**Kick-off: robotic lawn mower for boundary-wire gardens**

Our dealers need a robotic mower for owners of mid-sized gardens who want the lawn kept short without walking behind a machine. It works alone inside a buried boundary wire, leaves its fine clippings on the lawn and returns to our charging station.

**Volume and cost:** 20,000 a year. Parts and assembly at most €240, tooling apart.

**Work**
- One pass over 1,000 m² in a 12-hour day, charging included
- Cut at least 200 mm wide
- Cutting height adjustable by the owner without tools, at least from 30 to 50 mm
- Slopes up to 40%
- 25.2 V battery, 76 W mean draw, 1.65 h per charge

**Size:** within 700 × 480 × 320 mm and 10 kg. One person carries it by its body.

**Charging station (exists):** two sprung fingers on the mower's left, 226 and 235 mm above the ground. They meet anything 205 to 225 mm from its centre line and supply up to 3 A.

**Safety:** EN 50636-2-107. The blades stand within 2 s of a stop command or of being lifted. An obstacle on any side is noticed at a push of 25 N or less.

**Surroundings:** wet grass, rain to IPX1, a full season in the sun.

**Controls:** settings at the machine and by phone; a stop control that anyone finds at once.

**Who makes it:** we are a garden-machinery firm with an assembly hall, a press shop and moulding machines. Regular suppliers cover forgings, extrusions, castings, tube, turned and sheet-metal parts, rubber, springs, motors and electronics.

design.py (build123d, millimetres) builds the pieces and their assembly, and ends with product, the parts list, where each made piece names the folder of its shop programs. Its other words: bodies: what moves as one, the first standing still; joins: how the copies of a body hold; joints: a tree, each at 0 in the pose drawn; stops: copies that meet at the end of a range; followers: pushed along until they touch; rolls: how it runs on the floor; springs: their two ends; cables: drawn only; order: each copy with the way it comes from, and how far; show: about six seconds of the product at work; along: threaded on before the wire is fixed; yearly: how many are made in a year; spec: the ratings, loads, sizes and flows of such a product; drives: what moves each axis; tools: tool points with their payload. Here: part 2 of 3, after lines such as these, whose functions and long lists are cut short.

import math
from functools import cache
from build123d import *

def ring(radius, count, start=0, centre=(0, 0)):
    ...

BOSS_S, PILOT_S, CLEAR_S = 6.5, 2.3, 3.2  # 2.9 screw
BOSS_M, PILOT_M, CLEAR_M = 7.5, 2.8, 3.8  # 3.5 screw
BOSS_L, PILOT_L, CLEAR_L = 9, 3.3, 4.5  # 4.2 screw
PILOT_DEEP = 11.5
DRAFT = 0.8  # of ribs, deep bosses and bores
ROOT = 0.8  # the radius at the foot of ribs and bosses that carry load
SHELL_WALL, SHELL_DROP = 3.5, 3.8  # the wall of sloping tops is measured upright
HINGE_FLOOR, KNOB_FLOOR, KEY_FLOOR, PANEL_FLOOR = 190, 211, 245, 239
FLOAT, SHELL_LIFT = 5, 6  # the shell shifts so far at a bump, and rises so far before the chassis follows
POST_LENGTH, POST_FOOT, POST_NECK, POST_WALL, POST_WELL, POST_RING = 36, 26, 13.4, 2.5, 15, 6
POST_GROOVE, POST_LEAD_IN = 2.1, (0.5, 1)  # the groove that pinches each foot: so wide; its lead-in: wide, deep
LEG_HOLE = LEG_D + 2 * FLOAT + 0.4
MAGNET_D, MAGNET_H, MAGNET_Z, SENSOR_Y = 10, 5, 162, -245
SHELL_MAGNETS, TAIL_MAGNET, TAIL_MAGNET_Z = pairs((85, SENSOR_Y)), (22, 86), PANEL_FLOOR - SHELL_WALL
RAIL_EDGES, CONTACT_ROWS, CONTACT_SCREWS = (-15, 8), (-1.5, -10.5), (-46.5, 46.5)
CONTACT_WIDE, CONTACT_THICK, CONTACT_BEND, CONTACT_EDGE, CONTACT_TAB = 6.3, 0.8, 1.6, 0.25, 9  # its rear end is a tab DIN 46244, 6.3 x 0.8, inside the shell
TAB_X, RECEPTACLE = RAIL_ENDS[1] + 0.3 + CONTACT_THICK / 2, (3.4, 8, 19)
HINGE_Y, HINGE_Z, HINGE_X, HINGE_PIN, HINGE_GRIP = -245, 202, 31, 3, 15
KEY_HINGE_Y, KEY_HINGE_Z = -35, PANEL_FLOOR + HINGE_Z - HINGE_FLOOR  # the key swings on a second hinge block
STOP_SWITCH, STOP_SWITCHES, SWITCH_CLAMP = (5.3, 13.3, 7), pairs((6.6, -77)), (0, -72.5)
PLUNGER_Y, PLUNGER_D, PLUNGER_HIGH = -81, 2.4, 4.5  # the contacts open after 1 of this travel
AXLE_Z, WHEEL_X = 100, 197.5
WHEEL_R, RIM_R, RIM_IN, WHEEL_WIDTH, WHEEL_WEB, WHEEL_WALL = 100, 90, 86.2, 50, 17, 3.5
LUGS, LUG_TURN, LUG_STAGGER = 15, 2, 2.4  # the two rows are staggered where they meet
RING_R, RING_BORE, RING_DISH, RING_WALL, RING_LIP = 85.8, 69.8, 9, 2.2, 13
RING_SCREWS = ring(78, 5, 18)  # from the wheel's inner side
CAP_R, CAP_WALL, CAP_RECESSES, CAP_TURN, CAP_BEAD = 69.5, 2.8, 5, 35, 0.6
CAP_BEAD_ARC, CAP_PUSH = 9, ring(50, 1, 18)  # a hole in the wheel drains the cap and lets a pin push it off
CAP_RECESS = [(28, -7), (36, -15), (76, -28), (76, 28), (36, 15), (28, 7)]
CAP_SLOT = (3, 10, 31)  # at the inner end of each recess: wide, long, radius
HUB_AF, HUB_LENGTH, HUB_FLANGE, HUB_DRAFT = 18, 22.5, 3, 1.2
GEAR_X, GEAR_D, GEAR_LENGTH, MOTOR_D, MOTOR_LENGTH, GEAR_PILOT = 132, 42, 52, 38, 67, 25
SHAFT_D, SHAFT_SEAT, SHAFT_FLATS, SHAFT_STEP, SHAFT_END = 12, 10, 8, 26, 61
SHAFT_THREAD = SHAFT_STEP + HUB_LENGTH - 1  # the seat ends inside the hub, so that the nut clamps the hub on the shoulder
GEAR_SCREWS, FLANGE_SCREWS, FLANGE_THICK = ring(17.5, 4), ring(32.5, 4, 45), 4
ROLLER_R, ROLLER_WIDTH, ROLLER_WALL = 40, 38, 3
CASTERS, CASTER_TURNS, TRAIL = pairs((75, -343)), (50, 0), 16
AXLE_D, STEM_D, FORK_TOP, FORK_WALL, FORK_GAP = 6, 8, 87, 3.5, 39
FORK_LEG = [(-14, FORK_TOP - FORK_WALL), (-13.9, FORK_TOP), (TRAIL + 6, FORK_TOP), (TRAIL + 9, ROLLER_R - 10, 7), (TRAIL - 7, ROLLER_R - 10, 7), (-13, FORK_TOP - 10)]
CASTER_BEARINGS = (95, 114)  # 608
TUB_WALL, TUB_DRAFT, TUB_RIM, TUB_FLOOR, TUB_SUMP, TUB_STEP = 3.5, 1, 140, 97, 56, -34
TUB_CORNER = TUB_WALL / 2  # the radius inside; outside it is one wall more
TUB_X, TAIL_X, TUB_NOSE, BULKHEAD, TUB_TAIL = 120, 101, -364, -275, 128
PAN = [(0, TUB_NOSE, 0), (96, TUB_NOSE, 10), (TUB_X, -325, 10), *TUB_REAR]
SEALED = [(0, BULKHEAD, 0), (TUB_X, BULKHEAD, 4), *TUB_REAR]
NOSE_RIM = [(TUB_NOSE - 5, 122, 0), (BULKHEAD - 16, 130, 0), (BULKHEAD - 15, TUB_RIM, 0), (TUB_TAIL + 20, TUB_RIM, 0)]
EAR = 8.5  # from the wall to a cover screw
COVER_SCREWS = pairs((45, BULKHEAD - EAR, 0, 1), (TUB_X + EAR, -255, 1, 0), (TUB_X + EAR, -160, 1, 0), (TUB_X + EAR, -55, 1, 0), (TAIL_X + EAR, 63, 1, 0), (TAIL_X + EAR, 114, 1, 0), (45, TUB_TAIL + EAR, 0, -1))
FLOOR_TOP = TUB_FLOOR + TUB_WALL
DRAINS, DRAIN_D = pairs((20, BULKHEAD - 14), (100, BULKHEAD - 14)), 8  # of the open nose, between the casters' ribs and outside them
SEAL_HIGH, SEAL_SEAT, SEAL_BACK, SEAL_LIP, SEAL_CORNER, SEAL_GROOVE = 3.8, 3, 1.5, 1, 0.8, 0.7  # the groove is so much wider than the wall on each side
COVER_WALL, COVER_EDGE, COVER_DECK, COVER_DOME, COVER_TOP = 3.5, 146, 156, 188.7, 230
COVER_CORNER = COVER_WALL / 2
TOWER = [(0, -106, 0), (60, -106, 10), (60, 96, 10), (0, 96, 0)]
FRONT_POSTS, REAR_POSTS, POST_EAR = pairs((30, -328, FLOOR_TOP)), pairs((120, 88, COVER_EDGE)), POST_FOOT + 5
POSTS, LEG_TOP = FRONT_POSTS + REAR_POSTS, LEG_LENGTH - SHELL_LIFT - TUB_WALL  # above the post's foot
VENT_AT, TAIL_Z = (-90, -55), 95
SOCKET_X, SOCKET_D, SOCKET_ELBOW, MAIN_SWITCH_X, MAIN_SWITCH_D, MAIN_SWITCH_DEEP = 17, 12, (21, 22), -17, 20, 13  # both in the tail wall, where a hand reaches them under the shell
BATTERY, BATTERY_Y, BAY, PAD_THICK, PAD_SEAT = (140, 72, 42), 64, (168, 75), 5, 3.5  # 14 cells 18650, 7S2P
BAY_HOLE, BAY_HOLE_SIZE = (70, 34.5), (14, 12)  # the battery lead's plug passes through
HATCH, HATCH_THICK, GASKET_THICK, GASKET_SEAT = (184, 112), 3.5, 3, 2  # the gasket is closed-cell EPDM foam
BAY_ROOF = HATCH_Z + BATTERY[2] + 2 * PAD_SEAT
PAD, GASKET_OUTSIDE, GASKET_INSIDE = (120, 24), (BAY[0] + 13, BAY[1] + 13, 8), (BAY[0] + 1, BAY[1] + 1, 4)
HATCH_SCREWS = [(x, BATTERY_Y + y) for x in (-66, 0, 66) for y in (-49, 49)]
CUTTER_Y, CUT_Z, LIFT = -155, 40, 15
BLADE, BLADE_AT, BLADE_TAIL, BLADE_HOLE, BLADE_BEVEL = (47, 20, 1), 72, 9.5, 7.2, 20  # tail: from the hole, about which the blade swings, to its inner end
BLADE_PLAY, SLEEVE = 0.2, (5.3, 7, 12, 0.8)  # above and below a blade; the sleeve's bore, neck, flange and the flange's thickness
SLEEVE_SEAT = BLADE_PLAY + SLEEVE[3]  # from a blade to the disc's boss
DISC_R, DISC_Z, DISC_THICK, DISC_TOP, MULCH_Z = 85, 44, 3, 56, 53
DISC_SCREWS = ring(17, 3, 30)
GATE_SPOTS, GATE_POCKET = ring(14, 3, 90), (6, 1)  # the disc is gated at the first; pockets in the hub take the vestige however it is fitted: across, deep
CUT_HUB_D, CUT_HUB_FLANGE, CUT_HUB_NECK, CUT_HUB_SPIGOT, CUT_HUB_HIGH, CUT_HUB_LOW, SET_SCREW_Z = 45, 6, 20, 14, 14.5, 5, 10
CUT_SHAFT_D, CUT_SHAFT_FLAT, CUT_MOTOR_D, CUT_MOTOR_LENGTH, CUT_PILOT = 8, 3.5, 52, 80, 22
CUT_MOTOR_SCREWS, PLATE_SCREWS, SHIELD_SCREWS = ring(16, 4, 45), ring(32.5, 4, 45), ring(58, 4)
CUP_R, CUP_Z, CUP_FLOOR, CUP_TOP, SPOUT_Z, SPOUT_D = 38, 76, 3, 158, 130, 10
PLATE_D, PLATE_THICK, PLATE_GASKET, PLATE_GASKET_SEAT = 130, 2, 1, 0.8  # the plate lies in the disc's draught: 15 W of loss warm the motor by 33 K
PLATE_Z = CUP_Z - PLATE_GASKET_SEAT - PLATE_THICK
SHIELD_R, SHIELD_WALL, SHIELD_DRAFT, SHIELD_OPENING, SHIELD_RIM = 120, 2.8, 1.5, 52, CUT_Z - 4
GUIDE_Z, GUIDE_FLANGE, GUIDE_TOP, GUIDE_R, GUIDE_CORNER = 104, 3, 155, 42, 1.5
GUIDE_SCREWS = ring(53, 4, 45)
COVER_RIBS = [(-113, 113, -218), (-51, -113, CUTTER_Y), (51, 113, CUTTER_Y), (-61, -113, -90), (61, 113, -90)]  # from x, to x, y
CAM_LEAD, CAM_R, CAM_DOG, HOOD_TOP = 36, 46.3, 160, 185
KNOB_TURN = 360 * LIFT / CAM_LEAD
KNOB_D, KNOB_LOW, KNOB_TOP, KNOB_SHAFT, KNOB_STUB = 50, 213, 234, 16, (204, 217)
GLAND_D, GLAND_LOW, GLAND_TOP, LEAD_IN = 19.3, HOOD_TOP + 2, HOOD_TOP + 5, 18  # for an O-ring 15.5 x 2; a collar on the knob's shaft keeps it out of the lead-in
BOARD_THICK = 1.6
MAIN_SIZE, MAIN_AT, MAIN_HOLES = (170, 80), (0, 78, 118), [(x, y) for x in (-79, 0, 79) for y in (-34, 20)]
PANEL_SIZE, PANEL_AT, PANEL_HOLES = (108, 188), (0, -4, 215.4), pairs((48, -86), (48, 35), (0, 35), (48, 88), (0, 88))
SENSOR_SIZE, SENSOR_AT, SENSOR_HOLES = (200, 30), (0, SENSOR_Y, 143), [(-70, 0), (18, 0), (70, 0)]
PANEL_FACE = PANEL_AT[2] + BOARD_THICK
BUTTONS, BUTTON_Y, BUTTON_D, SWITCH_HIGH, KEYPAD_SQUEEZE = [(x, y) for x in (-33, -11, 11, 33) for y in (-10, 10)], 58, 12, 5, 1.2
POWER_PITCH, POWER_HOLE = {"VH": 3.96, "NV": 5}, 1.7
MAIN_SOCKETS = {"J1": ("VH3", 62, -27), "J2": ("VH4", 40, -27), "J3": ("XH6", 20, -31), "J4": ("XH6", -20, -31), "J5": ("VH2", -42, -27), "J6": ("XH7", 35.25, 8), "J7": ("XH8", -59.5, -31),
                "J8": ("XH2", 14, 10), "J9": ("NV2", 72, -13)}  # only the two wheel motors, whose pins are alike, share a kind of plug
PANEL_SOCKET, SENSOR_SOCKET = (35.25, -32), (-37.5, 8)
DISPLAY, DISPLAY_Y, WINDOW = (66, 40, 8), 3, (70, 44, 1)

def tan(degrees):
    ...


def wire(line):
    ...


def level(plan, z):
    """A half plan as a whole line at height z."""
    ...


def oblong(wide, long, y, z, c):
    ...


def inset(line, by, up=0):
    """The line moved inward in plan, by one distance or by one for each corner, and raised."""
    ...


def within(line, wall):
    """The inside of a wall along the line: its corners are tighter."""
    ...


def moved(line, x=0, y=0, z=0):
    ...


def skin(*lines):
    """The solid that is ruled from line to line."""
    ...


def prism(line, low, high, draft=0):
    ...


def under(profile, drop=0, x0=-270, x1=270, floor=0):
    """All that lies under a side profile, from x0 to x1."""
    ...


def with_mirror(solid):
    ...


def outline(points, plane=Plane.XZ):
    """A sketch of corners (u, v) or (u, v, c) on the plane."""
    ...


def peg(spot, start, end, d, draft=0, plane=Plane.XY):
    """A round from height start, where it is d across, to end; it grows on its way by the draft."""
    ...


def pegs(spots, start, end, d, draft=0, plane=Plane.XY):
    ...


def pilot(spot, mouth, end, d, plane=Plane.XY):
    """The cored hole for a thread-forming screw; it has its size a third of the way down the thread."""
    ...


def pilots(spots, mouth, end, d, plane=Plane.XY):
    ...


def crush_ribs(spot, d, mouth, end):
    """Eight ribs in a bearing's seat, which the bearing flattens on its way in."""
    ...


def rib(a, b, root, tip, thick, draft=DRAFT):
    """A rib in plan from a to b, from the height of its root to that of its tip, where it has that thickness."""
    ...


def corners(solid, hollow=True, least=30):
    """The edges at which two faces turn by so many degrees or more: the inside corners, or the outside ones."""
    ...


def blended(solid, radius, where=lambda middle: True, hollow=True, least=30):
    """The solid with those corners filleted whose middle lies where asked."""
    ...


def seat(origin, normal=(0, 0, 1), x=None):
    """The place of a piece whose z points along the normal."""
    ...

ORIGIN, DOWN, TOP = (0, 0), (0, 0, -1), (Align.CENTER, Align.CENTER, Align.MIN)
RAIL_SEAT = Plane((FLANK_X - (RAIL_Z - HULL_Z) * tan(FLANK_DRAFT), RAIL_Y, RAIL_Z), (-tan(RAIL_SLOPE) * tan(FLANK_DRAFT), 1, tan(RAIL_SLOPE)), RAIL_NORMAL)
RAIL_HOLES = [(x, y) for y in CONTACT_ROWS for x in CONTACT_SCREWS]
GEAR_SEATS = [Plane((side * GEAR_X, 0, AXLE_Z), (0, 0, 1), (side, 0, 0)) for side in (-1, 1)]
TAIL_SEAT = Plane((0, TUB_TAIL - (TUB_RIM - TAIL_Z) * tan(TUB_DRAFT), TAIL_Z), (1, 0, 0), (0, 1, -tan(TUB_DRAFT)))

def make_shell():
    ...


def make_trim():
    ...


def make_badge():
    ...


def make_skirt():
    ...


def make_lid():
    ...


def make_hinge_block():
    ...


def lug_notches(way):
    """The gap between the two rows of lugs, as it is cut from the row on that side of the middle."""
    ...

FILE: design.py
def make_drive_wheel():
    middle, back, tube = -WHEEL_WIDTH / 2, -WHEEL_WEB - WHEEL_WALL, -WHEEL_WEB - HUB_LENGTH + HUB_FLANGE
    lug = [(RIM_R - 2, -2.2), (WHEEL_R, -1.3), (WHEEL_R, 1.3), (RIM_R - 2, 2.2)]
    bar = [(RIM_R - 2, -2.4), (RIM_R + 2.8, -1.6), (RIM_R + 2.8, 1.6), (RIM_R - 2, 2.4)]
    with BuildPart() as wheel:
        revolve(outline([(0, -WHEEL_WEB), (RIM_IN, -WHEEL_WEB), (RIM_IN + 0.3, 0), (RIM_R - 0.4, 0, 2.5), (RIM_R, middle), (RIM_R - 0.4, -WHEEL_WIDTH, 2), (RIM_IN + 0.7, -WHEEL_WIDTH), (RIM_IN + 0.2, back), (0, back)]), Axis.Z)
        for shape, turn, way in ((lug, 0, 1), (lug, LUG_STAGGER, -1), (bar, 180 / LUGS, 1), (bar, 180 / LUGS, -1)):
            root = [(r, t, middle, 0) for r, t in shape]
            tooth = skin(root, inset(root, 0.25, way * (WHEEL_WIDTH / 2 - 1.5)))
            add([tooth.rotate(Axis.Z, turn + LUG_TURN + k * 360 / LUGS) for k in range(LUGS)])
        add(lug_notches(1) + lug_notches(-1), mode=Mode.SUBTRACT)
        add([peg(ORIGIN, tube, back + 1, HUB_AF + 7.4, 1)] + [rib(a, b, back + 1, tube + 1, 1.8) for a, b in zip(ring(HUB_AF / 2 + 3, 10), ring(RIM_IN + 1.5, 10))])
        for r in (38, 62):  # ring ribs
            revolve(outline([(r - 1.2, back + 1), (r + 1.2, back + 1), (r + 0.9, tube + 2), (r - 0.9, tube + 2)]), Axis.Z)
        with BuildSketch(Plane.XY.offset(tube)):
            RegularPolygon(HUB_AF / 2 + 0.05, 6, major_radius=False)
        extrude(amount=HUB_LENGTH, taper=HUB_DRAFT, mode=Mode.SUBTRACT)
        add(pegs(RING_SCREWS, back, 0, CLEAR_S) + pegs(CAP_PUSH, back, 0, 6), mode=Mode.SUBTRACT)
    return wheel.part


def flatted(d, flats, start, end):
    """A round with two flats."""
    return peg(ORIGIN, start, end, d) & rib((-d, 0), (d, 0), end, start, flats, 0)


def make_wheel_hub(core=0):
    """With a core of that diameter, the casting before its bore is drilled and broached."""
    with BuildPart() as hub:
        add(peg(ORIGIN, HUB_FLANGE, 0, 34, 3))
        with BuildSketch(Plane.XY.offset(HUB_FLANGE)):
            RegularPolygon(HUB_AF / 2, 6, major_radius=False)
        extrude(amount=HUB_LENGTH - HUB_FLANGE, taper=HUB_DRAFT)
        if core:
            add([peg(ORIGIN, HUB_LENGTH / 2, end, core, 3) for end in (0, HUB_LENGTH)], mode=Mode.SUBTRACT)
        else:
            add(flatted(SHAFT_SEAT, SHAFT_FLATS, 0, HUB_LENGTH), mode=Mode.SUBTRACT)
    return hub.part


def make_wheel_ring():
    face = [(RING_BORE, -RING_DISH), (RING_R - 1, -0.3), (RING_R, -0.3)]
    with BuildPart() as dish:
        revolve(outline(face + [(RING_R, -RING_WALL - 0.2), (RING_BORE + 2, -RING_DISH - 1.4), (RING_BORE + 1.8, -RING_LIP), (RING_BORE - 0.1, -RING_LIP)]), Axis.Z)
        behind = Solid.revolve(outline([(r, z - 1) for r, z in face] + [(RING_R, -WHEEL_WEB), (RING_BORE, -WHEEL_WEB)]), 360, Axis.Z)
        add([boss & behind for boss in pegs(RING_SCREWS, -WHEEL_WEB, 0, BOSS_S, 1)])
        add(pilots(RING_SCREWS, -WHEEL_WEB, -7.2, PILOT_S), mode=Mode.SUBTRACT)
    return dish.part


def cap_body(wall=0):
    """A dome with five recesses."""
    edge = CAP_R - wall
    dome = [(0, -1 - wall), (20, -1 - wall), (36, -2 - wall), (62 - wall / 3, -5.5 - wall), (edge - 0.2, -RING_DISH - 0.5 - wall * 0.7)]
    floor = Solid.revolve(outline([(0, -6.5 - wall), (20, -6.5 - wall), (90, -9.2 - wall), (90, -30), (0, -30)]), 360, Axis.Z)
    line = inset([(r, t, -2, 0) for r, t in CAP_RECESS], -wall * 0.9)
    recess = prism(line, -16, 1, -15) - floor
    body = Solid.revolve(outline(dome + [(edge, -RING_LIP - 1), (edge + 0.15 * wall - 0.3, -WHEEL_WEB - wall), (0, -WHEEL_WEB - wall)]), 360, Axis.Z)
    return body - [recess.rotate(Axis.Z, k * 360 / CAP_RECESSES) for k in range(CAP_RECESSES)]


def cap_slots(play=0):
    wide, long, radius = CAP_SLOT
    slot = moved(oblong(wide + play, long + play, 0, -8, 0.8), radius)
    return [prism(slot, -12, -5, -3).rotate(Axis.Z, k * 360 / CAP_RECESSES) for k in range(CAP_RECESSES)]


def make_hub_cap():
    with BuildPart() as cap:
        add(cap_body())
        bead = outline([(CAP_R - 1, -RING_LIP + 1.1), (CAP_R + CAP_BEAD, -RING_LIP - 0.5), (CAP_R + CAP_BEAD, -RING_LIP - 1), (CAP_R - 0.5, -WHEEL_WEB), (CAP_R - 1, -WHEEL_WEB)])
        for k in range(CAP_RECESSES):  # short beads snap behind the ring, and let go over a ramp
            revolve(bead.rotate(Axis.Z, (k + 0.5) * 360 / CAP_RECESSES - CAP_BEAD_ARC / 2), Axis.Z, CAP_BEAD_ARC)
        add([cap_body(CAP_WALL), *cap_slots()], mode=Mode.SUBTRACT)
        revolve(outline([(15.4, -0.5), (15.7, -1.5), (16.5, -1.5), (16.8, -0.5)]), Axis.Z, mode=Mode.SUBTRACT)
    return cap.part


def make_roller_half():
    """Two are welded face to face; z runs along the axle."""
    side, inner, bore = ROLLER_WIDTH / 2, ROLLER_R - ROLLER_WALL, AXLE_D / 2 + 0.15
    with BuildPart() as half:
        revolve(outline([(ROLLER_R, 0), (ROLLER_R - 1, side - 0.5, 11), (26, side - 0.5), (24, side - 2.5), (8, side - 2.5), (6, side), (bore, side), (bore + 0.3, 0), (bore + 2.6, 0),
                         (bore + 2.9, side - 2.5 - ROLLER_WALL), (25.2, side - 2.5 - ROLLER_WALL), (27.2, side - 0.5 - ROLLER_WALL), (inner - 0.9, side - 0.5 - ROLLER_WALL, 8), (inner, 0)]), Axis.Z)
        add([rib(a, b, side - 4, 0, 1.6) for a, b in zip(ring(bore + 2, 6), ring(22, 6))])
        add([peg((0, -14), 0, side - 4, 6, 1), peg((0, 14), -3, side - 4, 2.7, 1)])  # each half's peg finds the other's hole
        add(peg((0, -14), 0, side - 6, 3, -DRAFT), mode=Mode.SUBTRACT)
    return half.part


FORK_SIDE = FORK_GAP / 2 + FORK_WALL + 0.2  # to the axle's head and clip


def make_caster_fork():
    gap = FORK_GAP / 2
    lean, foot = (FORK_TOP - ROLLER_R) * tan(1), 12 * tan(1)
    arch = [(gap + foot, ROLLER_R - 12), (gap - lean, FORK_TOP - FORK_WALL, 5)]
    back = [(gap + FORK_WALL - lean, FORK_TOP, 7), (gap + FORK_WALL + foot, ROLLER_R - 12)]
    with BuildPart() as fork:
        extrude(outline([(-p[0], *p[1:]) for p in back[::-1]] + back + arch + [(-p[0], *p[1:]) for p in arch[::-1]]), 40, both=True)
        extrude(outline(FORK_LEG, Plane.YZ), 40, both=True, mode=Mode.INTERSECT)
        revolve(outline([(0, FORK_TOP - 1), (7.8, FORK_TOP - 1), (7.5, CASTER_BEARINGS[0] - 2), (6, CASTER_BEARINGS[0] - 1.5), (6, CASTER_BEARINGS[0]), (0, CASTER_BEARINGS[0])]), Axis.Z)
        add([rib((side * 6, 0), (side * 15, 0), FORK_TOP - 1, FORK_TOP + 4, 2) for side in (-1, 1)] + [rib((0, 6), (0, TRAIL + 3), FORK_TOP - 1, FORK_TOP + 4, 2)])
        add([peg(ORIGIN, FORK_TOP - 5, CASTER_BEARINGS[0], STEM_D + 0.05, DRAFT), peg((TRAIL, ROLLER_R), -30, 30, AXLE_D + 0.1, plane=Plane.YZ)], mode=Mode.SUBTRACT)
    return fork.part


STEM_GROOVE = CASTER_BEARINGS[1] + 7 - FORK_TOP + FORK_WALL + 0.3  # from under the head, with end play for two moulded lengths
PIN_HEAD, PIN_END = 2.5, 3.4
STEM, AXLE = (STEM_D - 0.04, 13, STEM_GROOVE, 7, 0.95), (AXLE_D, 10, 2 * FORK_SIDE, 5, 0.75)  # shank, head; place, diameter and width of the groove


def pin_profile(d, head, groove_at):
    """z runs from under the head to the tip."""
    end = groove_at + PIN_END
    return [(0, -PIN_HEAD), (head / 2 - 0.5, -PIN_HEAD), (head / 2, 0.5 - PIN_HEAD), (head / 2, 0), (d / 2, 0), (d / 2, end - 0.8), (d / 2 - 0.5, end), (0, end)]


def headed_pin(d, head, groove_at, groove, slot):
    with BuildPart() as pin:
        revolve(outline(pin_profile(d, head, groove_at)), Axis.Z)
        revolve(outline([(groove / 2, groove_at), (d, groove_at), (d, groove_at + slot), (groove / 2, groove_at + slot)]), Axis.Z, mode=Mode.SUBTRACT)  # for a DIN 6799 clip
    return pin.part


def make_caster_stem():
    return headed_pin(*STEM)


def make_caster_axle():
    return headed_pin(*AXLE)


# ================================================================ chassis
def pan(wall=0):
    """The tub's outside, or the room in it: a high floor over the cutter and a sump for motors and battery."""
    floor = [(TUB_NOSE - 10, TUB_FLOOR, 0), (TUB_STEP + wall, TUB_FLOOR, 3 + wall), (TUB_STEP + wall + 1, TUB_SUMP, 7 - wall), (TUB_TAIL + 10, TUB_SUMP, 0)]
    return prism(within(level(PAN, TUB_RIM), wall), TUB_SUMP - 5, TUB_RIM + wall, -TUB_DRAFT) - under(floor, -wall)


def bay(wall=0):
    box = prism(within(oblong(*BAY, BATTERY_Y, TUB_SUMP, 4), -wall), TUB_SUMP - 1, BAY_ROOF + wall, TUB_DRAFT)
    return blended(box, TUB_CORNER + wall / 2, lambda at: at.Z > TUB_FLOOR, hollow=False)


def tub_rooms():
    """The sealed room and the open nose, with a fillet wherever floor, wall, bulkhead and battery bay meet."""
    bulkhead = rib((-130, BULKHEAD + TUB_WALL / 2), (130, BULKHEAD + TUB_WALL / 2), TUB_FLOOR, TUB_RIM + TUB_WALL, TUB_WALL, 0.5)
    rooms = (pan(TUB_WALL) - [bulkhead, bay(TUB_WALL)]).solids()
    return Compound([blended(room, TUB_CORNER, lambda at: at.Z < TUB_RIM, hollow=False) for room in rooms])


def on_board(spots, at):
    return [(at[0] + x, at[1] + y) for x, y in spots]


def on_deck(spots):
    return on_board(spots, (0, CUTTER_Y))


def post_ring(p):
    """Its groove pinches the foot of a rubber post from both sides, so that the foot stays seated when the post bends."""
    middle, throat = (POST_FOOT - POST_WALL) / 2, POST_RING - POST_LEAD_IN[1]
    flank = [(0, 0), (throat * tan(DRAFT), throat), (POST_LEAD_IN[0], POST_RING)]
    groove = [(middle + side * (POST_GROOVE / 2 + out), z) for side in (1, -1) for out, z in flank[::side]]
    return peg(p, p[2] + POST_RING, p[2] - 1, POST_FOOT + 4, 1) - [Solid.revolve(outline(groove), 360, Axis.Z).moved(Location(p)), peg(p, p[2], p[2] + POST_RING, LEG_HOLE, DRAFT)]


def tail_holes(deep):
    """For the shell's socket and the main switch."""
    return [peg((x, TAIL_Z), deep - TUB_TAIL, -TUB_TAIL - 1, d + 0.3, plane=Plane.XZ) for x, d in ((SOCKET_X, SOCKET_D), (MAIN_SWITCH_X, MAIN_SWITCH_D))]


def make_tub():
    sump_top, roof_top, cutter = TUB_SUMP + TUB_WALL, BAY_ROOF + TUB_WALL, (0, CUTTER_Y)
    low, high = CASTER_BEARINGS
    front = COVER_SCREWS[:2]
    with BuildPart() as tub:
        add(blended(pan(), TUB_CORNER + TUB_WALL, lambda at: at.Z < TUB_RIM - 1, hollow=False))
        add(under(NOSE_RIM), mode=Mode.INTERSECT)
        add([peg(ORIGIN, 0, TUB_X - GEAR_X - 2, GEAR_D + 9, 1, plane) for plane in GEAR_SEATS])  # a collar for each gearmotor
        fillet([edge for edge in corners(tub.part) if abs((edge @ 0.5).X) > TAIL_X], TUB_CORNER)
        ribs = [rib(a, b, TUB_FLOOR, FLOOR_TOP + 11, 2) for a, b in zip(ring(64, 10, 0, cutter), ring(150, 10, 0, cutter)) if b[1] < -50]
        ribs += [rib((x, y + side * 12), (x, y + side * 70), TUB_FLOOR, high + 2, 2) for x, y in CASTERS for side in (-1, 1)]
        ribs += [rib((x * 1.16, y), (x * 1.7, y), TUB_FLOOR, high + 2, 2) for x, y in CASTERS]
        add(tub_rooms() - ribs, mode=Mode.SUBTRACT)
        add(bay() - [rib((x, BATTERY_Y + y), (x * 1.3, BATTERY_Y + y), BAY_ROOF + 1, TUB_SUMP + 3, 2) for x in (-71, 71) for y in (-18, 18)], mode=Mode.SUBTRACT)
        # ears for the cover's screws, and bosses for hatch, board, guide and casters
        add(pegs(COVER_SCREWS[2:], TUB_RIM - 16, TUB_RIM, BOSS_L - 0.4, 1) + pegs(front, TUB_RIM, TUB_FLOOR + 1, BOSS_L, 1))
        ties = [((x - way * math.copysign(3, x), y + across * 3), (x - way * math.copysign(EAR + 1.5, x), y + across * (EAR + 1.5))) for x, y, way, across in COVER_SCREWS]
        add([rib(a, b, TUB_RIM, TUB_RIM - 15, 2.6) for a, b in ties[2:]] + [rib(a, b, TUB_FLOOR + 1, TUB_RIM, 2) for a, b in ties[:2]])
        add(pegs(HATCH_SCREWS, TUB_SUMP + 14, sump_top - 1, BOSS_M, 1) + pegs(on_board(MAIN_HOLES, MAIN_AT), MAIN_AT[2], roof_top - 1, BOSS_S, 1))
        add(pegs(on_deck(GUIDE_SCREWS), GUIDE_Z, FLOOR_TOP - 1, BOSS_M, 1) + pegs(on_deck(GUIDE_SCREWS), GUIDE_Z - PILOT_DEEP - 1.5, TUB_FLOOR + 1, BOSS_M, 1))
        add([peg(cutter, GUIDE_Z, FLOOR_TOP - 1, 2 * CUP_R + 10, 1)] + with_mirror(peg(CASTERS[1], high + 7, FLOOR_TOP - 1, 26.6, 1)) + pegs(CASTERS, low, TUB_FLOOR + 1, 27.3, 1))
        add([boss for plane in GEAR_SEATS for boss in pegs(FLANGE_SCREWS, 0, TUB_X - GEAR_X - 2, BOSS_L, 1, plane)])  # four bosses round each collar
        fillet(corners(tub.part, least=60), ROOT)
        add([post_ring(p) for p in FRONT_POSTS])
        for plane in GEAR_SEATS:
            add([peg(ORIGIN, 0, -20, GEAR_D + 1.4, -1, plane)] + pilots(FLANGE_SCREWS, 0, -13, PILOT_L, plane), mode=Mode.SUBTRACT)
        holes = pilots(COVER_SCREWS, TUB_RIM, TUB_RIM - 14, PILOT_L) + pegs(front, TUB_FLOOR, TUB_RIM - 16.5, 5.5, -1) + pilots(HATCH_SCREWS, TUB_SUMP, TUB_SUMP + PILOT_DEEP, PILOT_M)
        holes += pilots(on_board(MAIN_HOLES, MAIN_AT), MAIN_AT[2], roof_top - 1, PILOT_S) + pilots(on_deck(GUIDE_SCREWS), GUIDE_Z, GUIDE_Z - PILOT_DEEP + 0.5, PILOT_M)
        holes += pegs(FRONT_POSTS, TUB_FLOOR, FLOOR_TOP, LEG_HOLE) + tail_holes(TUB_WALL + 2) + [prism(moved(oblong(*BAY_HOLE_SIZE, 0, 0, 2), *BAY_HOLE), BAY_ROOF - 1, roof_top)] + pegs(DRAINS, TUB_FLOOR, FLOOR_TOP, DRAIN_D)
        holes += [peg(cutter, TUB_FLOOR, GUIDE_Z, 2 * CUP_R + 0.6), peg(cutter, FLOOR_TOP, GUIDE_Z, 2 * CUP_R + 5)]  # gland of the wiper ring
        seat_608 = [(0, low), (11.4, low), (11.1, low + 0.6), (11.05, low + 7), (9.6, low + 7), (9.8, high), (11.05, high), (11.1, high + 6.4), (11.4, high + 7), (0, high + 7)]
        add(holes + [Solid.revolve(outline(seat_608), 360, Axis.Z).moved(Location(p)) for p in CASTERS], mode=Mode.SUBTRACT)
        add([one for p in CASTERS for one in crush_ribs(p, 22, low + 0.8, low + 7.5) + crush_ribs(p, 22, high + 6.2, high - 0.5)])
    return tub.part


def seal_band(outer, inner, low, high, draft=0, radius=0):
    """A ring along the sealed wall, between two distances inward from the wall's outer face; the radius rounds its upper edges."""
    line = level(SEALED, high)
    band = (prism(inset(line, outer), low, high, -draft) - prism(inset(line, inner), low - 1, high + 1, draft)).solid()
    return blended(band, radius, lambda at: at.Z > high - 0.1, hollow=False) if radius else band


def make_main_seal():
    """40 Shore A. Its back is 0.2 wider than the cover's groove; its lip is squeezed by 0.8 on the tub's rim, with 0.85 N a mm."""
    top, side = TUB_RIM + SEAL_SEAT, (TUB_WALL - SEAL_LIP) / 2 - 0.5
    with BuildPart() as seal:
        add(seal_band(-SEAL_GROOVE - 0.1, TUB_WALL + SEAL_GROOVE + 0.1, top - SEAL_BACK, top, radius=SEAL_CORNER))
        add(seal_band(side, TUB_WALL - side, top - SEAL_HIGH, top - SEAL_BACK, 12))
    return seal.part


def cover_body(wall=0):
    """The outside or the room in it. Each corner has half a wall of radius on its hollow side, or a whole wall where dome, neck and tower meet, and one wall more on the other."""
    deck = prism(within(inset(level(SEALED, COVER_EDGE), TUB_WALL + 0.8), wall), TUB_RIM - 5 - wall, COVER_DECK - wall, 1)
    dome = peg((0, CUTTER_Y), COVER_DOME - wall, COVER_EDGE, 2 * (CAM_R + 5 - wall), 2)
    neck = rib((0, CUTTER_Y), (0, TOWER[0][1] + 10), COVER_EDGE, COVER_DOME - wall, 2 * (CAM_R - 4 - wall), 2)
    tower = prism(within(level(TOWER, COVER_TOP), wall), COVER_EDGE, COVER_TOP - wall, 2)
    drum = blended((dome + neck).solid(), COVER_WALL + wall)
    deck, drum, tower = (blended(body, COVER_CORNER + COVER_WALL - wall, lambda at: at.Z > body.bounding_box().max.Z - 1, hollow=False) for body in (deck, drum, tower))
    return blended((deck + blended((drum + tower).solid(), COVER_WALL + wall)).solid(), COVER_CORNER + wall)


def cover_ear(x, y, way, across):
    """A screw's ear, with a rib along each side that runs up to the deck's wall."""
    at, inward = Vector(x, y), Vector(-way * math.copysign(1, x), across)
    side = Vector(-inward.Y, inward.X) * 6
    ribs = [rib(tuple(at + side * k - inward), tuple(at + side * k + inward * (EAR + TUB_WALL + 2)), TUB_RIM + 2, TUB_RIM + 10, 2) for k in (-1, 1)]
    return [rib(tuple(at - inward * 5), tuple(at + inward * (EAR - 2)), TUB_RIM, TUB_RIM + 3, 15), *ribs]

def post_ear(x, y, z):
    root = math.copysign(TAIL_X + 2, x)
    ribs = [rib((math.copysign(TAIL_X - TUB_WALL - 2, x), y + side), (x - math.copysign(10, x), y + side), z - 1, z + POST_RING - 0.5, 2) for side in (-10, 10)]
    return [rib((x, y), (root, y), z - TUB_WALL, z, POST_EAR, 0) + peg((x, y), z - TUB_WALL, z, POST_EAR), post_ring((x, y, z)), *ribs]


def knob_gland():
    """The bore for the knob's O-ring, behind a lead-in with rounded edges (ISO 3601-2)."""
    r, under_dome = GLAND_D / 2, COVER_DOME - COVER_WALL
    mouth = r + (GLAND_LOW - under_dome) * tan(LEAD_IN)
    section = [(0, HOOD_TOP), (mouth + 1, HOOD_TOP), (mouth + 1, under_dome), (mouth, under_dome, 0.3), (r, GLAND_LOW, 0.3), (r, GLAND_TOP), (0, GLAND_TOP)]
    return Solid.revolve(outline(section), 360, Axis.Z)


def make_cover():
    cutter, under_top, under_deck = (0, CUTTER_Y), COVER_TOP - COVER_WALL, COVER_DECK - COVER_WALL
    with BuildPart() as cover:
        add(cover_body())
        add(prism(inset(level(SEALED, COVER_EDGE), -3), TUB_RIM, COVER_EDGE, 1))
        fillet([edge for edge in corners(cover.part) if (edge @ 0.5).Z > TUB_RIM + 1], COVER_CORNER)
        add([part for screw in COVER_SCREWS for part in cover_ear(*screw)])
        add([part for p in REAR_POSTS for part in post_ear(*p)])
        add(peg(cutter, KNOB_STUB[0] - 4, COVER_DOME - 1, KNOB_SHAFT + 5, 1) + peg(cutter, GLAND_TOP + 3, COVER_DOME - 1, KNOB_SHAFT + 9, 1))  # bearing of the knob's shaft
        add([peg(p, MAGNET_Z + 4, COVER_DECK - 1, MAGNET_D + 2 * FLOAT + 8, 1) - [peg(p, MAGNET_Z + 4, COVER_DECK, MAGNET_D + 2 * FLOAT + 3.7, -DRAFT), rib(p, (p[0] * 1.3, p[1]), MAGNET_Z + 4, COVER_DECK, 3)]
             for p in SHELL_MAGNETS])  # drained rings that end the shell's shift
        add([cover_body(COVER_WALL), seal_band(-SEAL_GROOVE, TUB_WALL + SEAL_GROOVE, TUB_RIM - 6, TUB_RIM + SEAL_SEAT, -0.5, SEAL_CORNER)], mode=Mode.SUBTRACT)
        add(pegs(on_board(PANEL_HOLES, PANEL_AT), PANEL_FACE, under_top + 1, BOSS_S, 1) + pegs(on_board(SENSOR_HOLES, SENSOR_AT), SENSOR_AT[2] + BOARD_THICK, under_deck + 1, BOSS_S, 1))
        add([rib((x0, y), (x1, y), under_deck + 2, TUB_RIM + 2, 2) for x0, x1, y in COVER_RIBS])
        holes = pilots(on_board(PANEL_HOLES, PANEL_AT), PANEL_FACE, under_top, PILOT_S) + pilots(on_board(SENSOR_HOLES, SENSOR_AT), SENSOR_AT[2], under_deck + 1, PILOT_S)
        holes += pegs(COVER_SCREWS, TUB_RIM, TUB_RIM + 3, CLEAR_L) + pegs(REAR_POSTS, TUB_RIM + 2, COVER_EDGE, LEG_HOLE)
        holes += [peg(cutter, HOOD_TOP, KNOB_STUB[0], KNOB_SHAFT + 0.4, -DRAFT), knob_gland().moved(Location(cutter))]
        holes += [peg(VENT_AT, under_deck, COVER_DECK, 5)] + pegs(on_board(BUTTONS, (0, BUTTON_Y)), under_top, COVER_TOP, BUTTON_D + 0.6)
        holes += [prism(oblong(WINDOW[0] - 8, WINDOW[1] - 8, DISPLAY_Y, 0, 2), under_top, COVER_TOP), prism(oblong(WINDOW[0] + 0.4, WINDOW[1] + 0.4, DISPLAY_Y, 0, 2), COVER_TOP - WINDOW[2], COVER_TOP)]
        add(holes, mode=Mode.SUBTRACT)
    return cover.part


def make_display_window():
    with BuildPart() as window:
        with BuildSketch():
            RectangleRounded(*WINDOW[:2], 3)
        extrude(amount=WINDOW[2])
    return window.part


def make_keypad():
    """z = 0 is the face of the panel board, which squeezes its frame against the cover and so seals the keys' holes."""
    high = COVER_TOP - COVER_WALL - PANEL_FACE
    with BuildPart() as pad:
        add(prism(oblong(87, 42, 0, 0, 3), -KEYPAD_SQUEEZE, high, 1))
        add(pegs(BUTTONS, high + COVER_WALL + 2.5, high - 1, BUTTON_D - 0.2, 1))
        add([prism(oblong(81, 36, 0, 0, 2), -KEYPAD_SQUEEZE, high - 1.2, 1)] + pegs(BUTTONS, high + COVER_WALL + 0.8, high - 2, BUTTON_D - 3, 1), mode=Mode.SUBTRACT)
        add(pegs(BUTTONS, SWITCH_HIGH + 0.2, high + COVER_WALL + 1, 4, 1))
    return pad.part


def make_battery_hatch():
    """z = 0 is the face that presses the gasket."""
    with BuildPart() as hatch:
        add(prism(oblong(*HATCH, BATTERY_Y, 0, 8), -HATCH_THICK - 3, 0, -2))
        grid = [rib((x, 0), (x, 130), 0, -HATCH_THICK - 3, 2) for x in (-44, -22, 22, 44)] + [rib((-100, BATTERY_Y + y), (100, BATTERY_Y + y), 0, -HATCH_THICK - 3, 2) for y in (-38, 0, 38)]
        add(prism(inset(oblong(*HATCH, BATTERY_Y, 0, 7), 2.4), -HATCH_THICK - 4, -HATCH_THICK, 1) - grid, mode=Mode.SUBTRACT)
        add(pegs(HATCH_SCREWS, GASKET_SEAT, 0, BOSS_M))  # stops that set the gasket's squeeze
        add(pegs(HATCH_SCREWS, -HATCH_THICK, GASKET_SEAT, CLEAR_M), mode=Mode.SUBTRACT)
    return hatch.part


def make_hatch_gasket():
    with BuildPart() as gasket:
        with BuildSketch():
            RectangleRounded(*GASKET_OUTSIDE)
            RectangleRounded(*GASKET_INSIDE, mode=Mode.SUBTRACT)
        extrude(amount=GASKET_THICK)
    return gasket.part


def make_battery_pad():
    with BuildPart() as pad:
        with BuildSketch():
            RectangleRounded(*PAD, 3)
        extrude(amount=PAD_THICK)
    return pad.part


def make_motor_flange():
    high = 14
    with BuildPart() as flange:
        with BuildSketch():
            RectangleRounded(58, 58, 6)
        extrude(amount=FLANGE_THICK, taper=1)
        add([peg(ORIGIN, high, FLANGE_THICK - 1, 26.4, 1)] + [rib(a, b, FLANGE_THICK - 1, high - 4, 2.4) for a, b in zip(ring(13, 4, 45), ring(26, 4, 45))])
        revolve(outline([(0, 0), (GEAR_PILOT / 2 + 0.1, 0), (GEAR_PILOT / 2 + 0.1, 2), (10.9, 2), (10.6, 2.5), (10.55, 7), (9.3, 7), (9.3, 9), (10.95, 9), (10.95, high - 0.5), (11.3, high), (0, high)]), Axis.Z, mode=Mode.SUBTRACT)  # pilot, 6801 and lip seal
        add(crush_ribs(ORIGIN, 21, 2.7, 7.5))
        revolve(outline([(22.3, 0), (25.1, 0), (25.1, 1.5), (22.3, 1.5)]), Axis.Z, mode=Mode.SUBTRACT)  # O-ring 45 x 2
        add(pegs(GEAR_SCREWS + FLANGE_SCREWS, 0, FLANGE_THICK, CLEAR_L), mode=Mode.SUBTRACT)
    return flange.part


# ================================================================ cutter deck; the follower's spout points to +y
def ramp(middle, low, high, turn):
    """A right-handed helical bar through the cam's wall, centred on the spout, from low to high about its middle."""
    steps = [-turn + k * turn / 12 for k in range(25)]
    corners = [(GUIDE_R - 2, low), (CAM_R + 2, low), (CAM_R + 2, high), (GUIDE_R - 2, high)]
    return Solid.make_loft([wire([(0, r, middle + z + CAM_LEAD * t / 360, 0) for r, z in corners]).rotate(Axis.Z, t) for t in steps])


SLOT_HALF = SPOUT_D / 2 * math.hypot(1, CAM_LEAD / (2 * math.pi * GUIDE_R)) + 0.05  # upright, from the spout's axis to a ramp
CAM_Z = GUIDE_Z + GUIDE_FLANGE


def dog(play=0):
    """The cam's tall part, between the ends of its ramp; the spout stops on its flanks."""
    half = 180 - KNOB_TURN
    flank = [(side * (r * math.sin(math.radians(half)) - (SPOUT_D / 2 + 0.1 - play) * math.cos(math.radians(half))), -r * math.cos(math.radians(half)) - (SPOUT_D / 2 + 0.1 - play) * math.sin(math.radians(half)), CAM_Z, 0)
             for side, r in ((-1, 25), (-1, 62), (1, 62), (1, 25))]
    return prism(flank, CAM_Z - 1, CAM_DOG, 0.6)


def make_height_cam():
    """The lower half of a barrel cam: the deck's spout rides on its ramp."""
    with BuildPart() as cam:
        revolve(outline([(GUIDE_R + 0.4, CAM_Z + 1), (GUIDE_R + GUIDE_CORNER, CAM_Z), (CAM_R + 0.1, CAM_Z), (CAM_R - 0.7, CAM_DOG), (GUIDE_R + 1.1, CAM_DOG)]), Axis.Z)  # its chamfer clears the guide's fillet
        add(ramp(SPOUT_Z, -SLOT_HALF, 55, KNOB_TURN + 14) - dog(), mode=Mode.SUBTRACT)
    return cam.part


def knob_stub(play=0):
    """The end of the knob's shaft, with two flats."""
    low, high = KNOB_STUB
    return peg(ORIGIN, low, high, 12 + play, -DRAFT) & rib((0, -7), (0, 7), low, high, 8.8 + play)


def make_cam_hood():
    """The upper half of the barrel cam, with the knob's shaft."""
    (low, high), shaft = KNOB_STUB, KNOB_SHAFT / 2
    with BuildPart() as hood:
        revolve(outline([(GUIDE_R + 1, CAM_Z + 5), (CAM_R - 0.8, CAM_Z + 5), (CAM_R + 0.2, HOOD_TOP), (shaft + 1.4, HOOD_TOP, ROOT), (shaft + 1.2, GLAND_LOW), (shaft, GLAND_LOW, 0.3),
                         (shaft - 0.3, low - 2), (shaft - 0.3 - 2 * tan(LEAD_IN), low), (0, low), (0, low - 2.5), (4.9, low - 2.5, 1.2), (5.3, HOOD_TOP - 3, 2), (GUIDE_R, HOOD_TOP - 3, 1.5)]), Axis.Z)
        add(knob_stub())
        add(ramp(SPOUT_Z, -55, SLOT_HALF + 0.3, KNOB_TURN + 14), mode=Mode.SUBTRACT)
        add([dog(0.1), pilot(ORIGIN, high, low + 1, PILOT_M)], mode=Mode.SUBTRACT)
    return hood.part


def make_height_knob():
    low, high = KNOB_STUB
    r = KNOB_D / 2
    with BuildPart() as knob:
        revolve(outline([(r, KNOB_LOW), (r - 0.4, KNOB_LOW + 5), (r - 4, KNOB_LOW + 6, 1.2), (r - 4.4, KNOB_TOP, 2), (4.6, KNOB_TOP), (4.3, high + 2.5, 0.8), (0, high + 2.5), (0, low), (7.9, low), (8.3, KNOB_TOP - 2.4, 1.5),
                         (r - 6.8, KNOB_TOP - 2.4, 1.5), (r - 6.2, KNOB_LOW + 3.8, 2), (r - 2.5, KNOB_LOW + 2.9, 1.2), (r - 2.3, KNOB_LOW)]), Axis.Z)
        add([peg(p, KNOB_TOP - 2.5, KNOB_LOW + 5, 2.4, 1) for p in ring(r - 4.6, 12, 15)])  # grip ribs
        add([knob_stub(0.1), peg(ORIGIN, high, high + 3, CLEAR_M)], mode=Mode.SUBTRACT)
        with BuildSketch(Plane.XY.offset(KNOB_TOP)):  # a tick for each 5 mm of cutting height
            with PolarLocations(14, 7, -90 - KNOB_TURN, 2 * KNOB_TURN, endpoint=True):
                Rectangle(7, 1)
        extrude(amount=-0.5, mode=Mode.SUBTRACT)
    return knob.part


def guide_slot(reach):
    """It keys the cup against turning, and widens outward by its draft."""
    def at(y):
        half = SPOUT_D / 2 + 0.1 + (y - CUP_R) * tan(DRAFT)
        return [(side * (half + more), y, z, 0) for side, more, z in ((-1, 0, CAM_Z + 2), (1, 0, CAM_Z + 2), (1, 0.5, GUIDE_TOP), (-1, 0.5, GUIDE_TOP))]
    return skin(at(CUP_R - 2), at(reach))


def make_deck_guide():
    with BuildPart() as guide:
        revolve(outline([(CUP_R + 0.9, GUIDE_Z), (59, GUIDE_Z), (59, CAM_Z), (GUIDE_R, CAM_Z), (GUIDE_R - 0.7, GUIDE_TOP), (CUP_R + 0.8, GUIDE_TOP), (CUP_R + 0.2, GUIDE_TOP - 1)]), Axis.Z)
        fillet(corners(guide.part), GUIDE_CORNER)
        add(guide_slot(GUIDE_R + 2), mode=Mode.SUBTRACT)
        add(pegs(GUIDE_SCREWS, GUIDE_Z, CAM_Z, CLEAR_M), mode=Mode.SUBTRACT)
    return guide.part


def make_motor_cup():
    floor, side, bore = CUP_Z + CUP_FLOOR, Plane.XZ, CUT_MOTOR_D / 2 + 0.3
    with BuildPart() as cup:
        revolve(outline([(bore + 0.5, CUP_Z), (CUP_R - 1, CUP_Z), (CUP_R, CUP_Z + 2), (CUP_R, CUP_TOP), (CUP_R - 2.4, CUP_TOP), (CUP_R - 3.6, floor), (bore, floor)]), Axis.Z)
        fillet(corners(cup.part), CUP_FLOOR / 2)
        add(pegs(PLATE_SCREWS, CUP_Z + PILOT_DEEP + 2, floor - 1, BOSS_M, 1))
        add(peg((0, SPOUT_Z), 1.5 - CUP_R, -CAM_R - 1, SPOUT_D + 0.1, -DRAFT, side))
        add([peg((0, SPOUT_Z), 5 - CUP_R, -CAM_R - 1, 5.2, 1, side)] + pilots(PLATE_SCREWS, CUP_Z, CUP_Z + PILOT_DEEP, PILOT_M), mode=Mode.SUBTRACT)
    return cup.part


PLATE_HOLES = [(ORIGIN, CUT_PILOT + 0.1), *((p, CLEAR_L) for p in CUT_MOTOR_SCREWS), *((p, CLEAR_M) for p in PLATE_SCREWS)]
MOTOR_PLATE = (PLATE_D, PLATE_THICK, PLATE_HOLES + [(p, CLEAR_M) for p in SHIELD_SCREWS])
MOTOR_GASKET = (2 * CUP_R - 2, PLATE_GASKET, PLATE_HOLES)


def pierced_disc(d, thick, holes):
    with BuildPart() as disc:
        with BuildSketch():
            Circle(d / 2)
            for spot, size in holes:
                with Locations(spot):
                    Circle(size / 2, mode=Mode.SUBTRACT)
        extrude(amount=thick)
    return disc.part


def make_motor_plate():
    """It carries the motor, closes the cup and gives off the motor's heat."""
    return pierced_disc(*MOTOR_PLATE)


def make_motor_gasket():
    """Heat-conducting silicone: it seals the plate to the cup, and to the motor round its pilot and screws."""
    return pierced_disc(*MOTOR_GASKET)


def make_deck_shield():
    """Its rim hangs 4 below the cutting blades, and it has room for a 230 disc."""
    wall, edge, top, seat = SHIELD_WALL, SHIELD_R, PLATE_Z, PLATE_D / 2 + 3
    brow = edge - (top - 7 - SHIELD_RIM) * tan(SHIELD_DRAFT)
    with BuildPart() as shield:
        revolve(outline([(SHIELD_OPENING + 0.2, top), (seat, top, 2), (brow, top - 7, 6), (edge, SHIELD_RIM), (edge - wall, SHIELD_RIM), (brow - wall, top - 7 - wall, 4), (seat, top - wall, 2),
                         (SHIELD_OPENING, top - wall)]), Axis.Z)
        deck = Solid.revolve(outline([(0, top + 1), (seat, top - 1), (brow, top - 8), (0, top - 8)]), 360, Axis.Z)
        add([rib(a, b, top - 8, top - 0.5, 1.6) - deck for a, b in zip(ring(seat + 6, 12), ring(edge - 12, 12))] + pegs(SHIELD_SCREWS, top - 9, top - 1, BOSS_M, 1))
        add(pilots(SHIELD_SCREWS, top, top - 9, PILOT_M), mode=Mode.SUBTRACT)
    return shield.part


def make_disc_hub():
    """z = 0 is the face that carries the disc."""
    flange, neck, spigot, bore = CUT_HUB_D / 2, CUT_HUB_NECK / 2, CUT_HUB_SPIGOT / 2, CUT_SHAFT_D / 2
    with BuildPart() as hub:
        revolve(outline([(bore, -CUT_HUB_LOW), (spigot - 0.5, -CUT_HUB_LOW), (spigot, 0.5 - CUT_HUB_LOW), (spigot, 0), (flange, 0), (flange, CUT_HUB_FLANGE), (neck, CUT_HUB_FLANGE),
                         (neck, CUT_HUB_HIGH - 0.5), (neck - 0.5, CUT_HUB_HIGH), (bore + 0.4, CUT_HUB_HIGH), (bore, CUT_HUB_HIGH - 0.4)]), Axis.Z)
        add(pegs(DISC_SCREWS, 0, CUT_HUB_FLANGE, 4) + [peg((0, SET_SCREW_Z), 0, -neck, 5, plane=Plane.XZ)], mode=Mode.SUBTRACT)
        add(pegs(GATE_SPOTS, 0, GATE_POCKET[1], GATE_POCKET[0]), mode=Mode.SUBTRACT)
    return hub.part


NUT_AF, NUT_HIGH = 8.1, 6.2


def make_cutter_disc():
    """Cutting blades lie under it along x, mulching blades on it along y. Each swings about a sleeve on a boss, clear of the ribs."""
    top, low, high = DISC_Z + DISC_THICK, CUT_Z + BLADE[2] + SLEEVE_SEAT, MULCH_Z - SLEEVE_SEAT
    with BuildPart() as disc:
        revolve(outline([(CUT_HUB_SPIGOT / 2 + 0.05, DISC_TOP), (24.5, DISC_TOP, 1.5), (25, top), (DISC_R, top, 1), (DISC_R, DISC_Z), (22.4, DISC_Z), (22, DISC_TOP - 3), (CUT_HUB_SPIGOT / 2 + 0.05, DISC_TOP - 3)]), Axis.Z)
        for side in (-1, 1):
            mulch, cut = (0, side * BLADE_AT), (side * BLADE_AT, 0)
            add([rib((x, side * 22.5), (x, side * (DISC_R - 3)), top - 1, high, 2) for x in (-7, 7)] + [rib((-7, side * y), (7, side * y), top - 1, high, 2) for y in (37, 60)])
            add([rib((side * 22.5, y), (side * (DISC_R - 3), y), top - 1, top + 3, 2) for y in (-7, 7)] + [rib((side * 37, y), (side * (DISC_R - 3), y), DISC_Z + 1, low, 2) for y in (-7, 7)])
            add([peg(mulch, high, top - 1, 13, 1), peg(cut, top + 5, top - 1, 13, 1), peg(cut, low, DISC_Z + 1, 13, 1)])
            for spot, start, depth in ((mulch, DISC_Z + NUT_HIGH - 0.2, -NUT_HIGH), (cut, top - 2, 8)):
                with BuildSketch(Plane((*spot, start))):
                    RegularPolygon(NUT_AF / 2, 6, major_radius=False)
                extrude(amount=depth, taper=-0.6, mode=Mode.SUBTRACT)
            add(pegs([mulch, cut], low, MULCH_Z, 5.3), mode=Mode.SUBTRACT)
        fillet([edge for edge in corners(disc.part) if any(abs((edge @ 0.5).Z - face) < 0.01 for face in (DISC_Z, top))], ROOT)
        add(pegs(DISC_SCREWS, DISC_TOP - 3, DISC_TOP, CLEAR_L), mode=Mode.SUBTRACT)
    return disc.part


def make_blade():
    """It swings about the origin, with its tip at +x. Both long edges are ground: turned over, it cuts with the other."""
    long, wide, thick = BLADE
    bevel = thick / tan(BLADE_BEVEL)
    with BuildPart() as blade:
        add(Solid.extrude(outline([(-wide / 2, 0), (wide / 2, 0), (wide / 2 - bevel, thick), (bevel - wide / 2, thick)], Plane.YZ.offset(-BLADE_TAIL)), (long, 0, 0)))
        with BuildSketch():
            Circle(BLADE_HOLE / 2)
        extrude(amount=thick, mode=Mode.SUBTRACT)
    return blade.part


# ================================================================ boards
def bare_board(size, holes, pins=()):
    with BuildPart() as board:
        with BuildSketch():
            RectangleRounded(*size, 2)
            with Locations(*holes):
                Circle(CLEAR_S / 2, mode=Mode.SUBTRACT)
        extrude(amount=BOARD_THICK)
        if pins:
            add(pegs(pins, 0, BOARD_THICK, POWER_HOLE), mode=Mode.SUBTRACT)
    return board.part


def power_pins(kind):
    """Where the pins of a power header stand, from its middle."""
    series, ways = kind[:2], int(kind[2])
    return [(k - (ways - 1) / 2) * POWER_PITCH[series] for k in range(ways)] if series in POWER_PITCH else []


def make_main_board():
    return bare_board(MAIN_SIZE, MAIN_HOLES, [(x + along, y) for kind, x, y in MAIN_SOCKETS.values() for along in power_pins(kind)])


def make_panel_board():
    return bare_board(PANEL_SIZE, PANEL_HOLES)


def make_sensor_board():
    return bare_board(SENSOR_SIZE, SENSOR_HOLES)


# ================================================================ bought parts
def turned(points, cuts=()):
    with BuildPart() as part:
        revolve(outline(points), Axis.Z)
        if cuts:
            add(list(cuts), mode=Mode.SUBTRACT)
    return part.part


def tube(inner, outer, high):
    return turned([(inner / 2, 0), (outer / 2, 0), (outer / 2, high), (inner / 2, high)])


def hexagon(af, low, high):
    return Solid.extrude(outline(ring(af / math.sqrt(3), 6), Plane.XY.offset(low)), (0, 0, high - low))


def tapping_screw(d, length):
    head, high = {2.9: (5.5, 2.4), 3.5: (6.6, 2.9), 4.2: (8, 3.5)}[d]
    return turned([(0, -length), (0.1 * d, -length), (d / 2, 0.8 * d - length), (d / 2, 0), (head / 2, 0), (head / 2, 0.55 * high), (0.33 * head, high), (0, high)], [hexagon(0.7 * d, high / 2, high)])


def machine_screw(d, length, head, high, rim):
    return turned([(0, -length), (0.38 * d, -length), (d / 2, 0.12 * d - length), (d / 2, 0), (head / 2, 0), (head / 2, rim), (head / 2 - min(high - rim, 0.25 * head), high), (0, high)], [hexagon(0.65 * d, high / 3, high)])


def button_screw(d, length):
    return machine_screw(d, length, 1.9 * d, 0.55 * d, 0.15 * d)


def nut(d, af, high, collar=0):
    with BuildPart() as part:
        add([hexagon(af, 0, high)] + ([peg(ORIGIN, high, high + collar, 0.9 * af, -15)] if collar else []))
        add(peg(ORIGIN, 0, high + collar, d), mode=Mode.SUBTRACT)
    return part.part


def e_clip(groove, outer, thick):
    return tube(groove, outer, thick) - Solid.make_box(outer, 0.85 * groove, thick, Plane((0, -0.425 * groove, 0)))


def o_ring(bore, cord):
    return Solid.make_torus((bore + cord) / 2, cord / 2)


def make_gearmotor_case():
    back = -GEAR_LENGTH - MOTOR_LENGTH
    return turned([(0, back), (MOTOR_D / 2 - 2, back), (MOTOR_D / 2 - 1, back + 10), (MOTOR_D / 2, back + 10), (MOTOR_D / 2, -GEAR_LENGTH), (GEAR_D / 2, -GEAR_LENGTH), (GEAR_D / 2, 0), (GEAR_PILOT / 2, 0),
                   (GEAR_PILOT / 2, 2), (9, 2), (9, 1), (SHAFT_D / 2 + 0.03, 1), (SHAFT_D / 2 + 0.03, -24), (0, -24)], pegs(GEAR_SCREWS, 0, -9, 4))


def make_gearmotor_shaft():
    r = SHAFT_D / 2
    with BuildPart() as shaft:
        revolve(outline([(0, -23.9), (r, -23.9), (r, SHAFT_STEP - 0.3), (r - 0.2, SHAFT_STEP), (3.9, SHAFT_STEP), (3.9, SHAFT_THREAD), (4, SHAFT_THREAD), (4, SHAFT_END - 0.8), (3.2, SHAFT_END), (0, SHAFT_END)]), Axis.Z)
        add(flatted(SHAFT_SEAT - 0.04, SHAFT_FLATS - 0.04, SHAFT_STEP, SHAFT_THREAD))
    return shaft.part


def make_cutter_motor():
    """z = 0 is its mounting face, the shaft points down."""
    r, shaft = CUT_MOTOR_D / 2, CUT_SHAFT_D / 2 + 0.03
    return turned([(shaft, -2.5), (CUT_PILOT / 2, -2.5), (CUT_PILOT / 2, 0), (r, 0), (r, CUT_MOTOR_LENGTH - 4, 2), (9, CUT_MOTOR_LENGTH - 4), (9, CUT_MOTOR_LENGTH), (0, CUT_MOTOR_LENGTH),
                   (0, CUT_MOTOR_LENGTH - 3), (shaft, CUT_MOTOR_LENGTH - 3), (shaft, 60), (17.5, 60), (17.5, 12), (shaft, 12)], pegs(CUT_MOTOR_SCREWS, 0, 9, 4))


def make_cutter_rotor():
    r, tip = CUT_SHAFT_D / 2, DISC_TOP - CUT_HUB_LOW - CUP_Z
    flat = Solid.make_box(CUT_SHAFT_D, 2, 6, Plane((-r, CUT_SHAFT_FLAT, tip + CUT_HUB_LOW + SET_SCREW_Z - 3)))  # closed at both ends, so that the hub can't slide off
    return turned([(0, tip), (r - 0.5, tip), (r, tip + 0.5), (r, 12.1), (17, 12.1), (17, 59.9), (r, 59.9), (r, CUT_MOTOR_LENGTH - 4), (0, CUT_MOTOR_LENGTH - 4)], [flat])


def block(size, radius=0.5):
    with BuildPart() as part:
        Box(*size, align=TOP)
        fillet(part.edges().filter_by(Axis.Z), radius)
    return part.part


def make_battery():
    with BuildPart() as pack:
        add(block(BATTERY, 6))
        with Locations((BATTERY[0] / 2 + 3, BAY_HOLE[1] - BATTERY_Y + 1, 8)):
            Box(14, 12, 12, align=TOP)  # its keyed socket
    return pack.part


def make_hinge_pin():
    r = HINGE_PIN / 2
    return turned([(0, 0), (r - 0.3, 0), (r, 1), (r + 0.04, 10), (r, 10.2), (r, 19.6), (r - 0.4, 20), (0, 20)])


def make_blade_sleeve():
    """Its flange lies on the disc's boss, and a blade swings on its neck."""
    bore, neck, flange = (d / 2 for d in SLEEVE[:3])
    thick, high = SLEEVE[3], SLEEVE[3] + BLADE[2] + 2 * BLADE_PLAY
    return turned([(bore, 0), (flange, 0), (flange, thick), (neck, thick), (neck, high), (bore, high)])


def make_charging_socket():
    """With its elbow plug, whose outlet points to -y."""
    r, (out, reach) = SOCKET_D / 2, SOCKET_ELBOW
    with BuildPart() as socket:
        revolve(outline([(0, -9), (r, -9), (r, 0), (8.5, 0), (8.5, 3), (r, 3), (r, 6), (7.5, 6), (7.5, 14), (7, 14), (7, out + 7, 2), (0, out + 7)]), Axis.Z)
        add(peg((0, out), 0, reach, 11, plane=Plane.XZ))
    return socket.part


def make_main_switch():
    """Its barbs catch behind the wall."""
    r, back = MAIN_SWITCH_D / 2, -TUB_WALL - 0.05
    with BuildPart() as switch:
        revolve(outline([(0, -MAIN_SWITCH_DEEP), (r - 1, -MAIN_SWITCH_DEEP), (r, back - 4), (r + 0.6, back), (r, back), (r, 0), (r + 2, 0), (r + 2, 2.5, 1), (0, 2.5)]), Axis.Z)
        add(peg(ORIGIN, 2, 8, MAIN_SWITCH_D - 4).split(Plane((0, 0, 5), z_dir=(0, tan(12), 1)), Keep.BOTTOM))
    return switch.part


def make_stop_switch():
    return block(STOP_SWITCH) - peg((0, PLUNGER_Y - STOP_SWITCHES[0][1]), STOP_SWITCH[2], 0.3, PLUNGER_D + 0.1)


def make_tab_receptacle():
    """Its rolled edges grip the tab."""
    with BuildPart() as receptacle:
        add(block(RECEPTACLE))
        Box(CONTACT_THICK - 0.04, CONTACT_WIDE + 0.1, CONTACT_TAB, align=TOP, mode=Mode.SUBTRACT)
    return receptacle.part


# ================================================================ where things stand
def up(spots, z):
    return [Location((p[0], p[1], z)) for p in spots]


def down(spots, z):
    return [seat((p[0], p[1], z), DOWN, (1, 0, 0)) for p in spots]


def lifted(places, z, turn=0):
    return [place * Location((0, 0, z), (0, 0, turn)) for place in places]


FLIP = Location((0, 0, 0), (180, 0, 0))
DECK = Location((0, CUTTER_Y, 0))
GEARS = [plane.location for plane in GEAR_SEATS]
WHEELS = lifted(GEARS, WHEEL_X - GEAR_X)
FORKS = [Location((x, y, 0), (0, 0, turn)) for (x, y), turn in zip(CASTERS, CASTER_TURNS)]
ROLLERS = [fork * seat((0, TRAIL, ROLLER_R), (1, 0, 0), (0, 1, 0)) for fork in FORKS]
RACES = [fork * Location((0, 0, z)) for fork in FORKS for z in CASTER_BEARINGS]
RAIL = RAIL_SEAT.location
CUT_SPOTS, MULCH_SPOTS = [(side * BLADE_AT, CUTTER_Y) for side in (-1, 1)], [(0, CUTTER_Y + side * BLADE_AT) for side in (-1, 1)]
BLADES = [Location((*p, CUT_Z), (0, 0, turn)) for p, turn in zip(CUT_SPOTS, (180, 0))] + [Location((*p, MULCH_Z + BLADE[2]), (0, 0, turn)) * FLIP for p, turn in zip(MULCH_SPOTS, (-90, 90))]
MAIN_FACE, KEY_FOOT = MAIN_AT[2] + BOARD_THICK, KEY_FLOOR - SHELL_WALL
RECEPTACLES = [RAIL * Location((TAB_X, y, -SHELL_WALL - 1)) * FLIP for y in CONTACT_ROWS]
CONTACT_WASHERS = [RAIL * Location((x, y, -SHELL_WALL)) * FLIP for x, y in RAIL_HOLES]
SOCKET, MAIN_SWITCH = (TAIL_SEAT.location * Location((x, 0, 0)) for x in (SOCKET_X, MAIN_SWITCH_X))
LEGS = [Location((x, y, z + LEG_TOP)) * FLIP for x, y, z in POSTS]
HINGE_PINS = [seat((side * (HINGE_X - HINGE_GRIP), y, z), (side, 0, 0)) for y, z in ((HINGE_Y, HINGE_Z), (KEY_HINGE_Y, KEY_HINGE_Z)) for side in (-1, 1)]
PLUNGERS = [(x, PLUNGER_Y) for x, _ in STOP_SWITCHES]
PANEL_PLUG, SENSOR_PLUG = on_board([PANEL_SOCKET], PANEL_AT)[0], on_board([SENSOR_SOCKET], SENSOR_AT)[0]


def sockets(kind):
    return up(on_board([(x, y) for k, x, y in MAIN_SOCKETS.values() if k == kind], MAIN_AT), MAIN_FACE)


if __name__ == "__main__":
    shell, trim, badge, skirt, lid, hinge_block = make_shell(), make_trim(), make_badge(), make_skirt(), make_lid(), make_hinge_block()
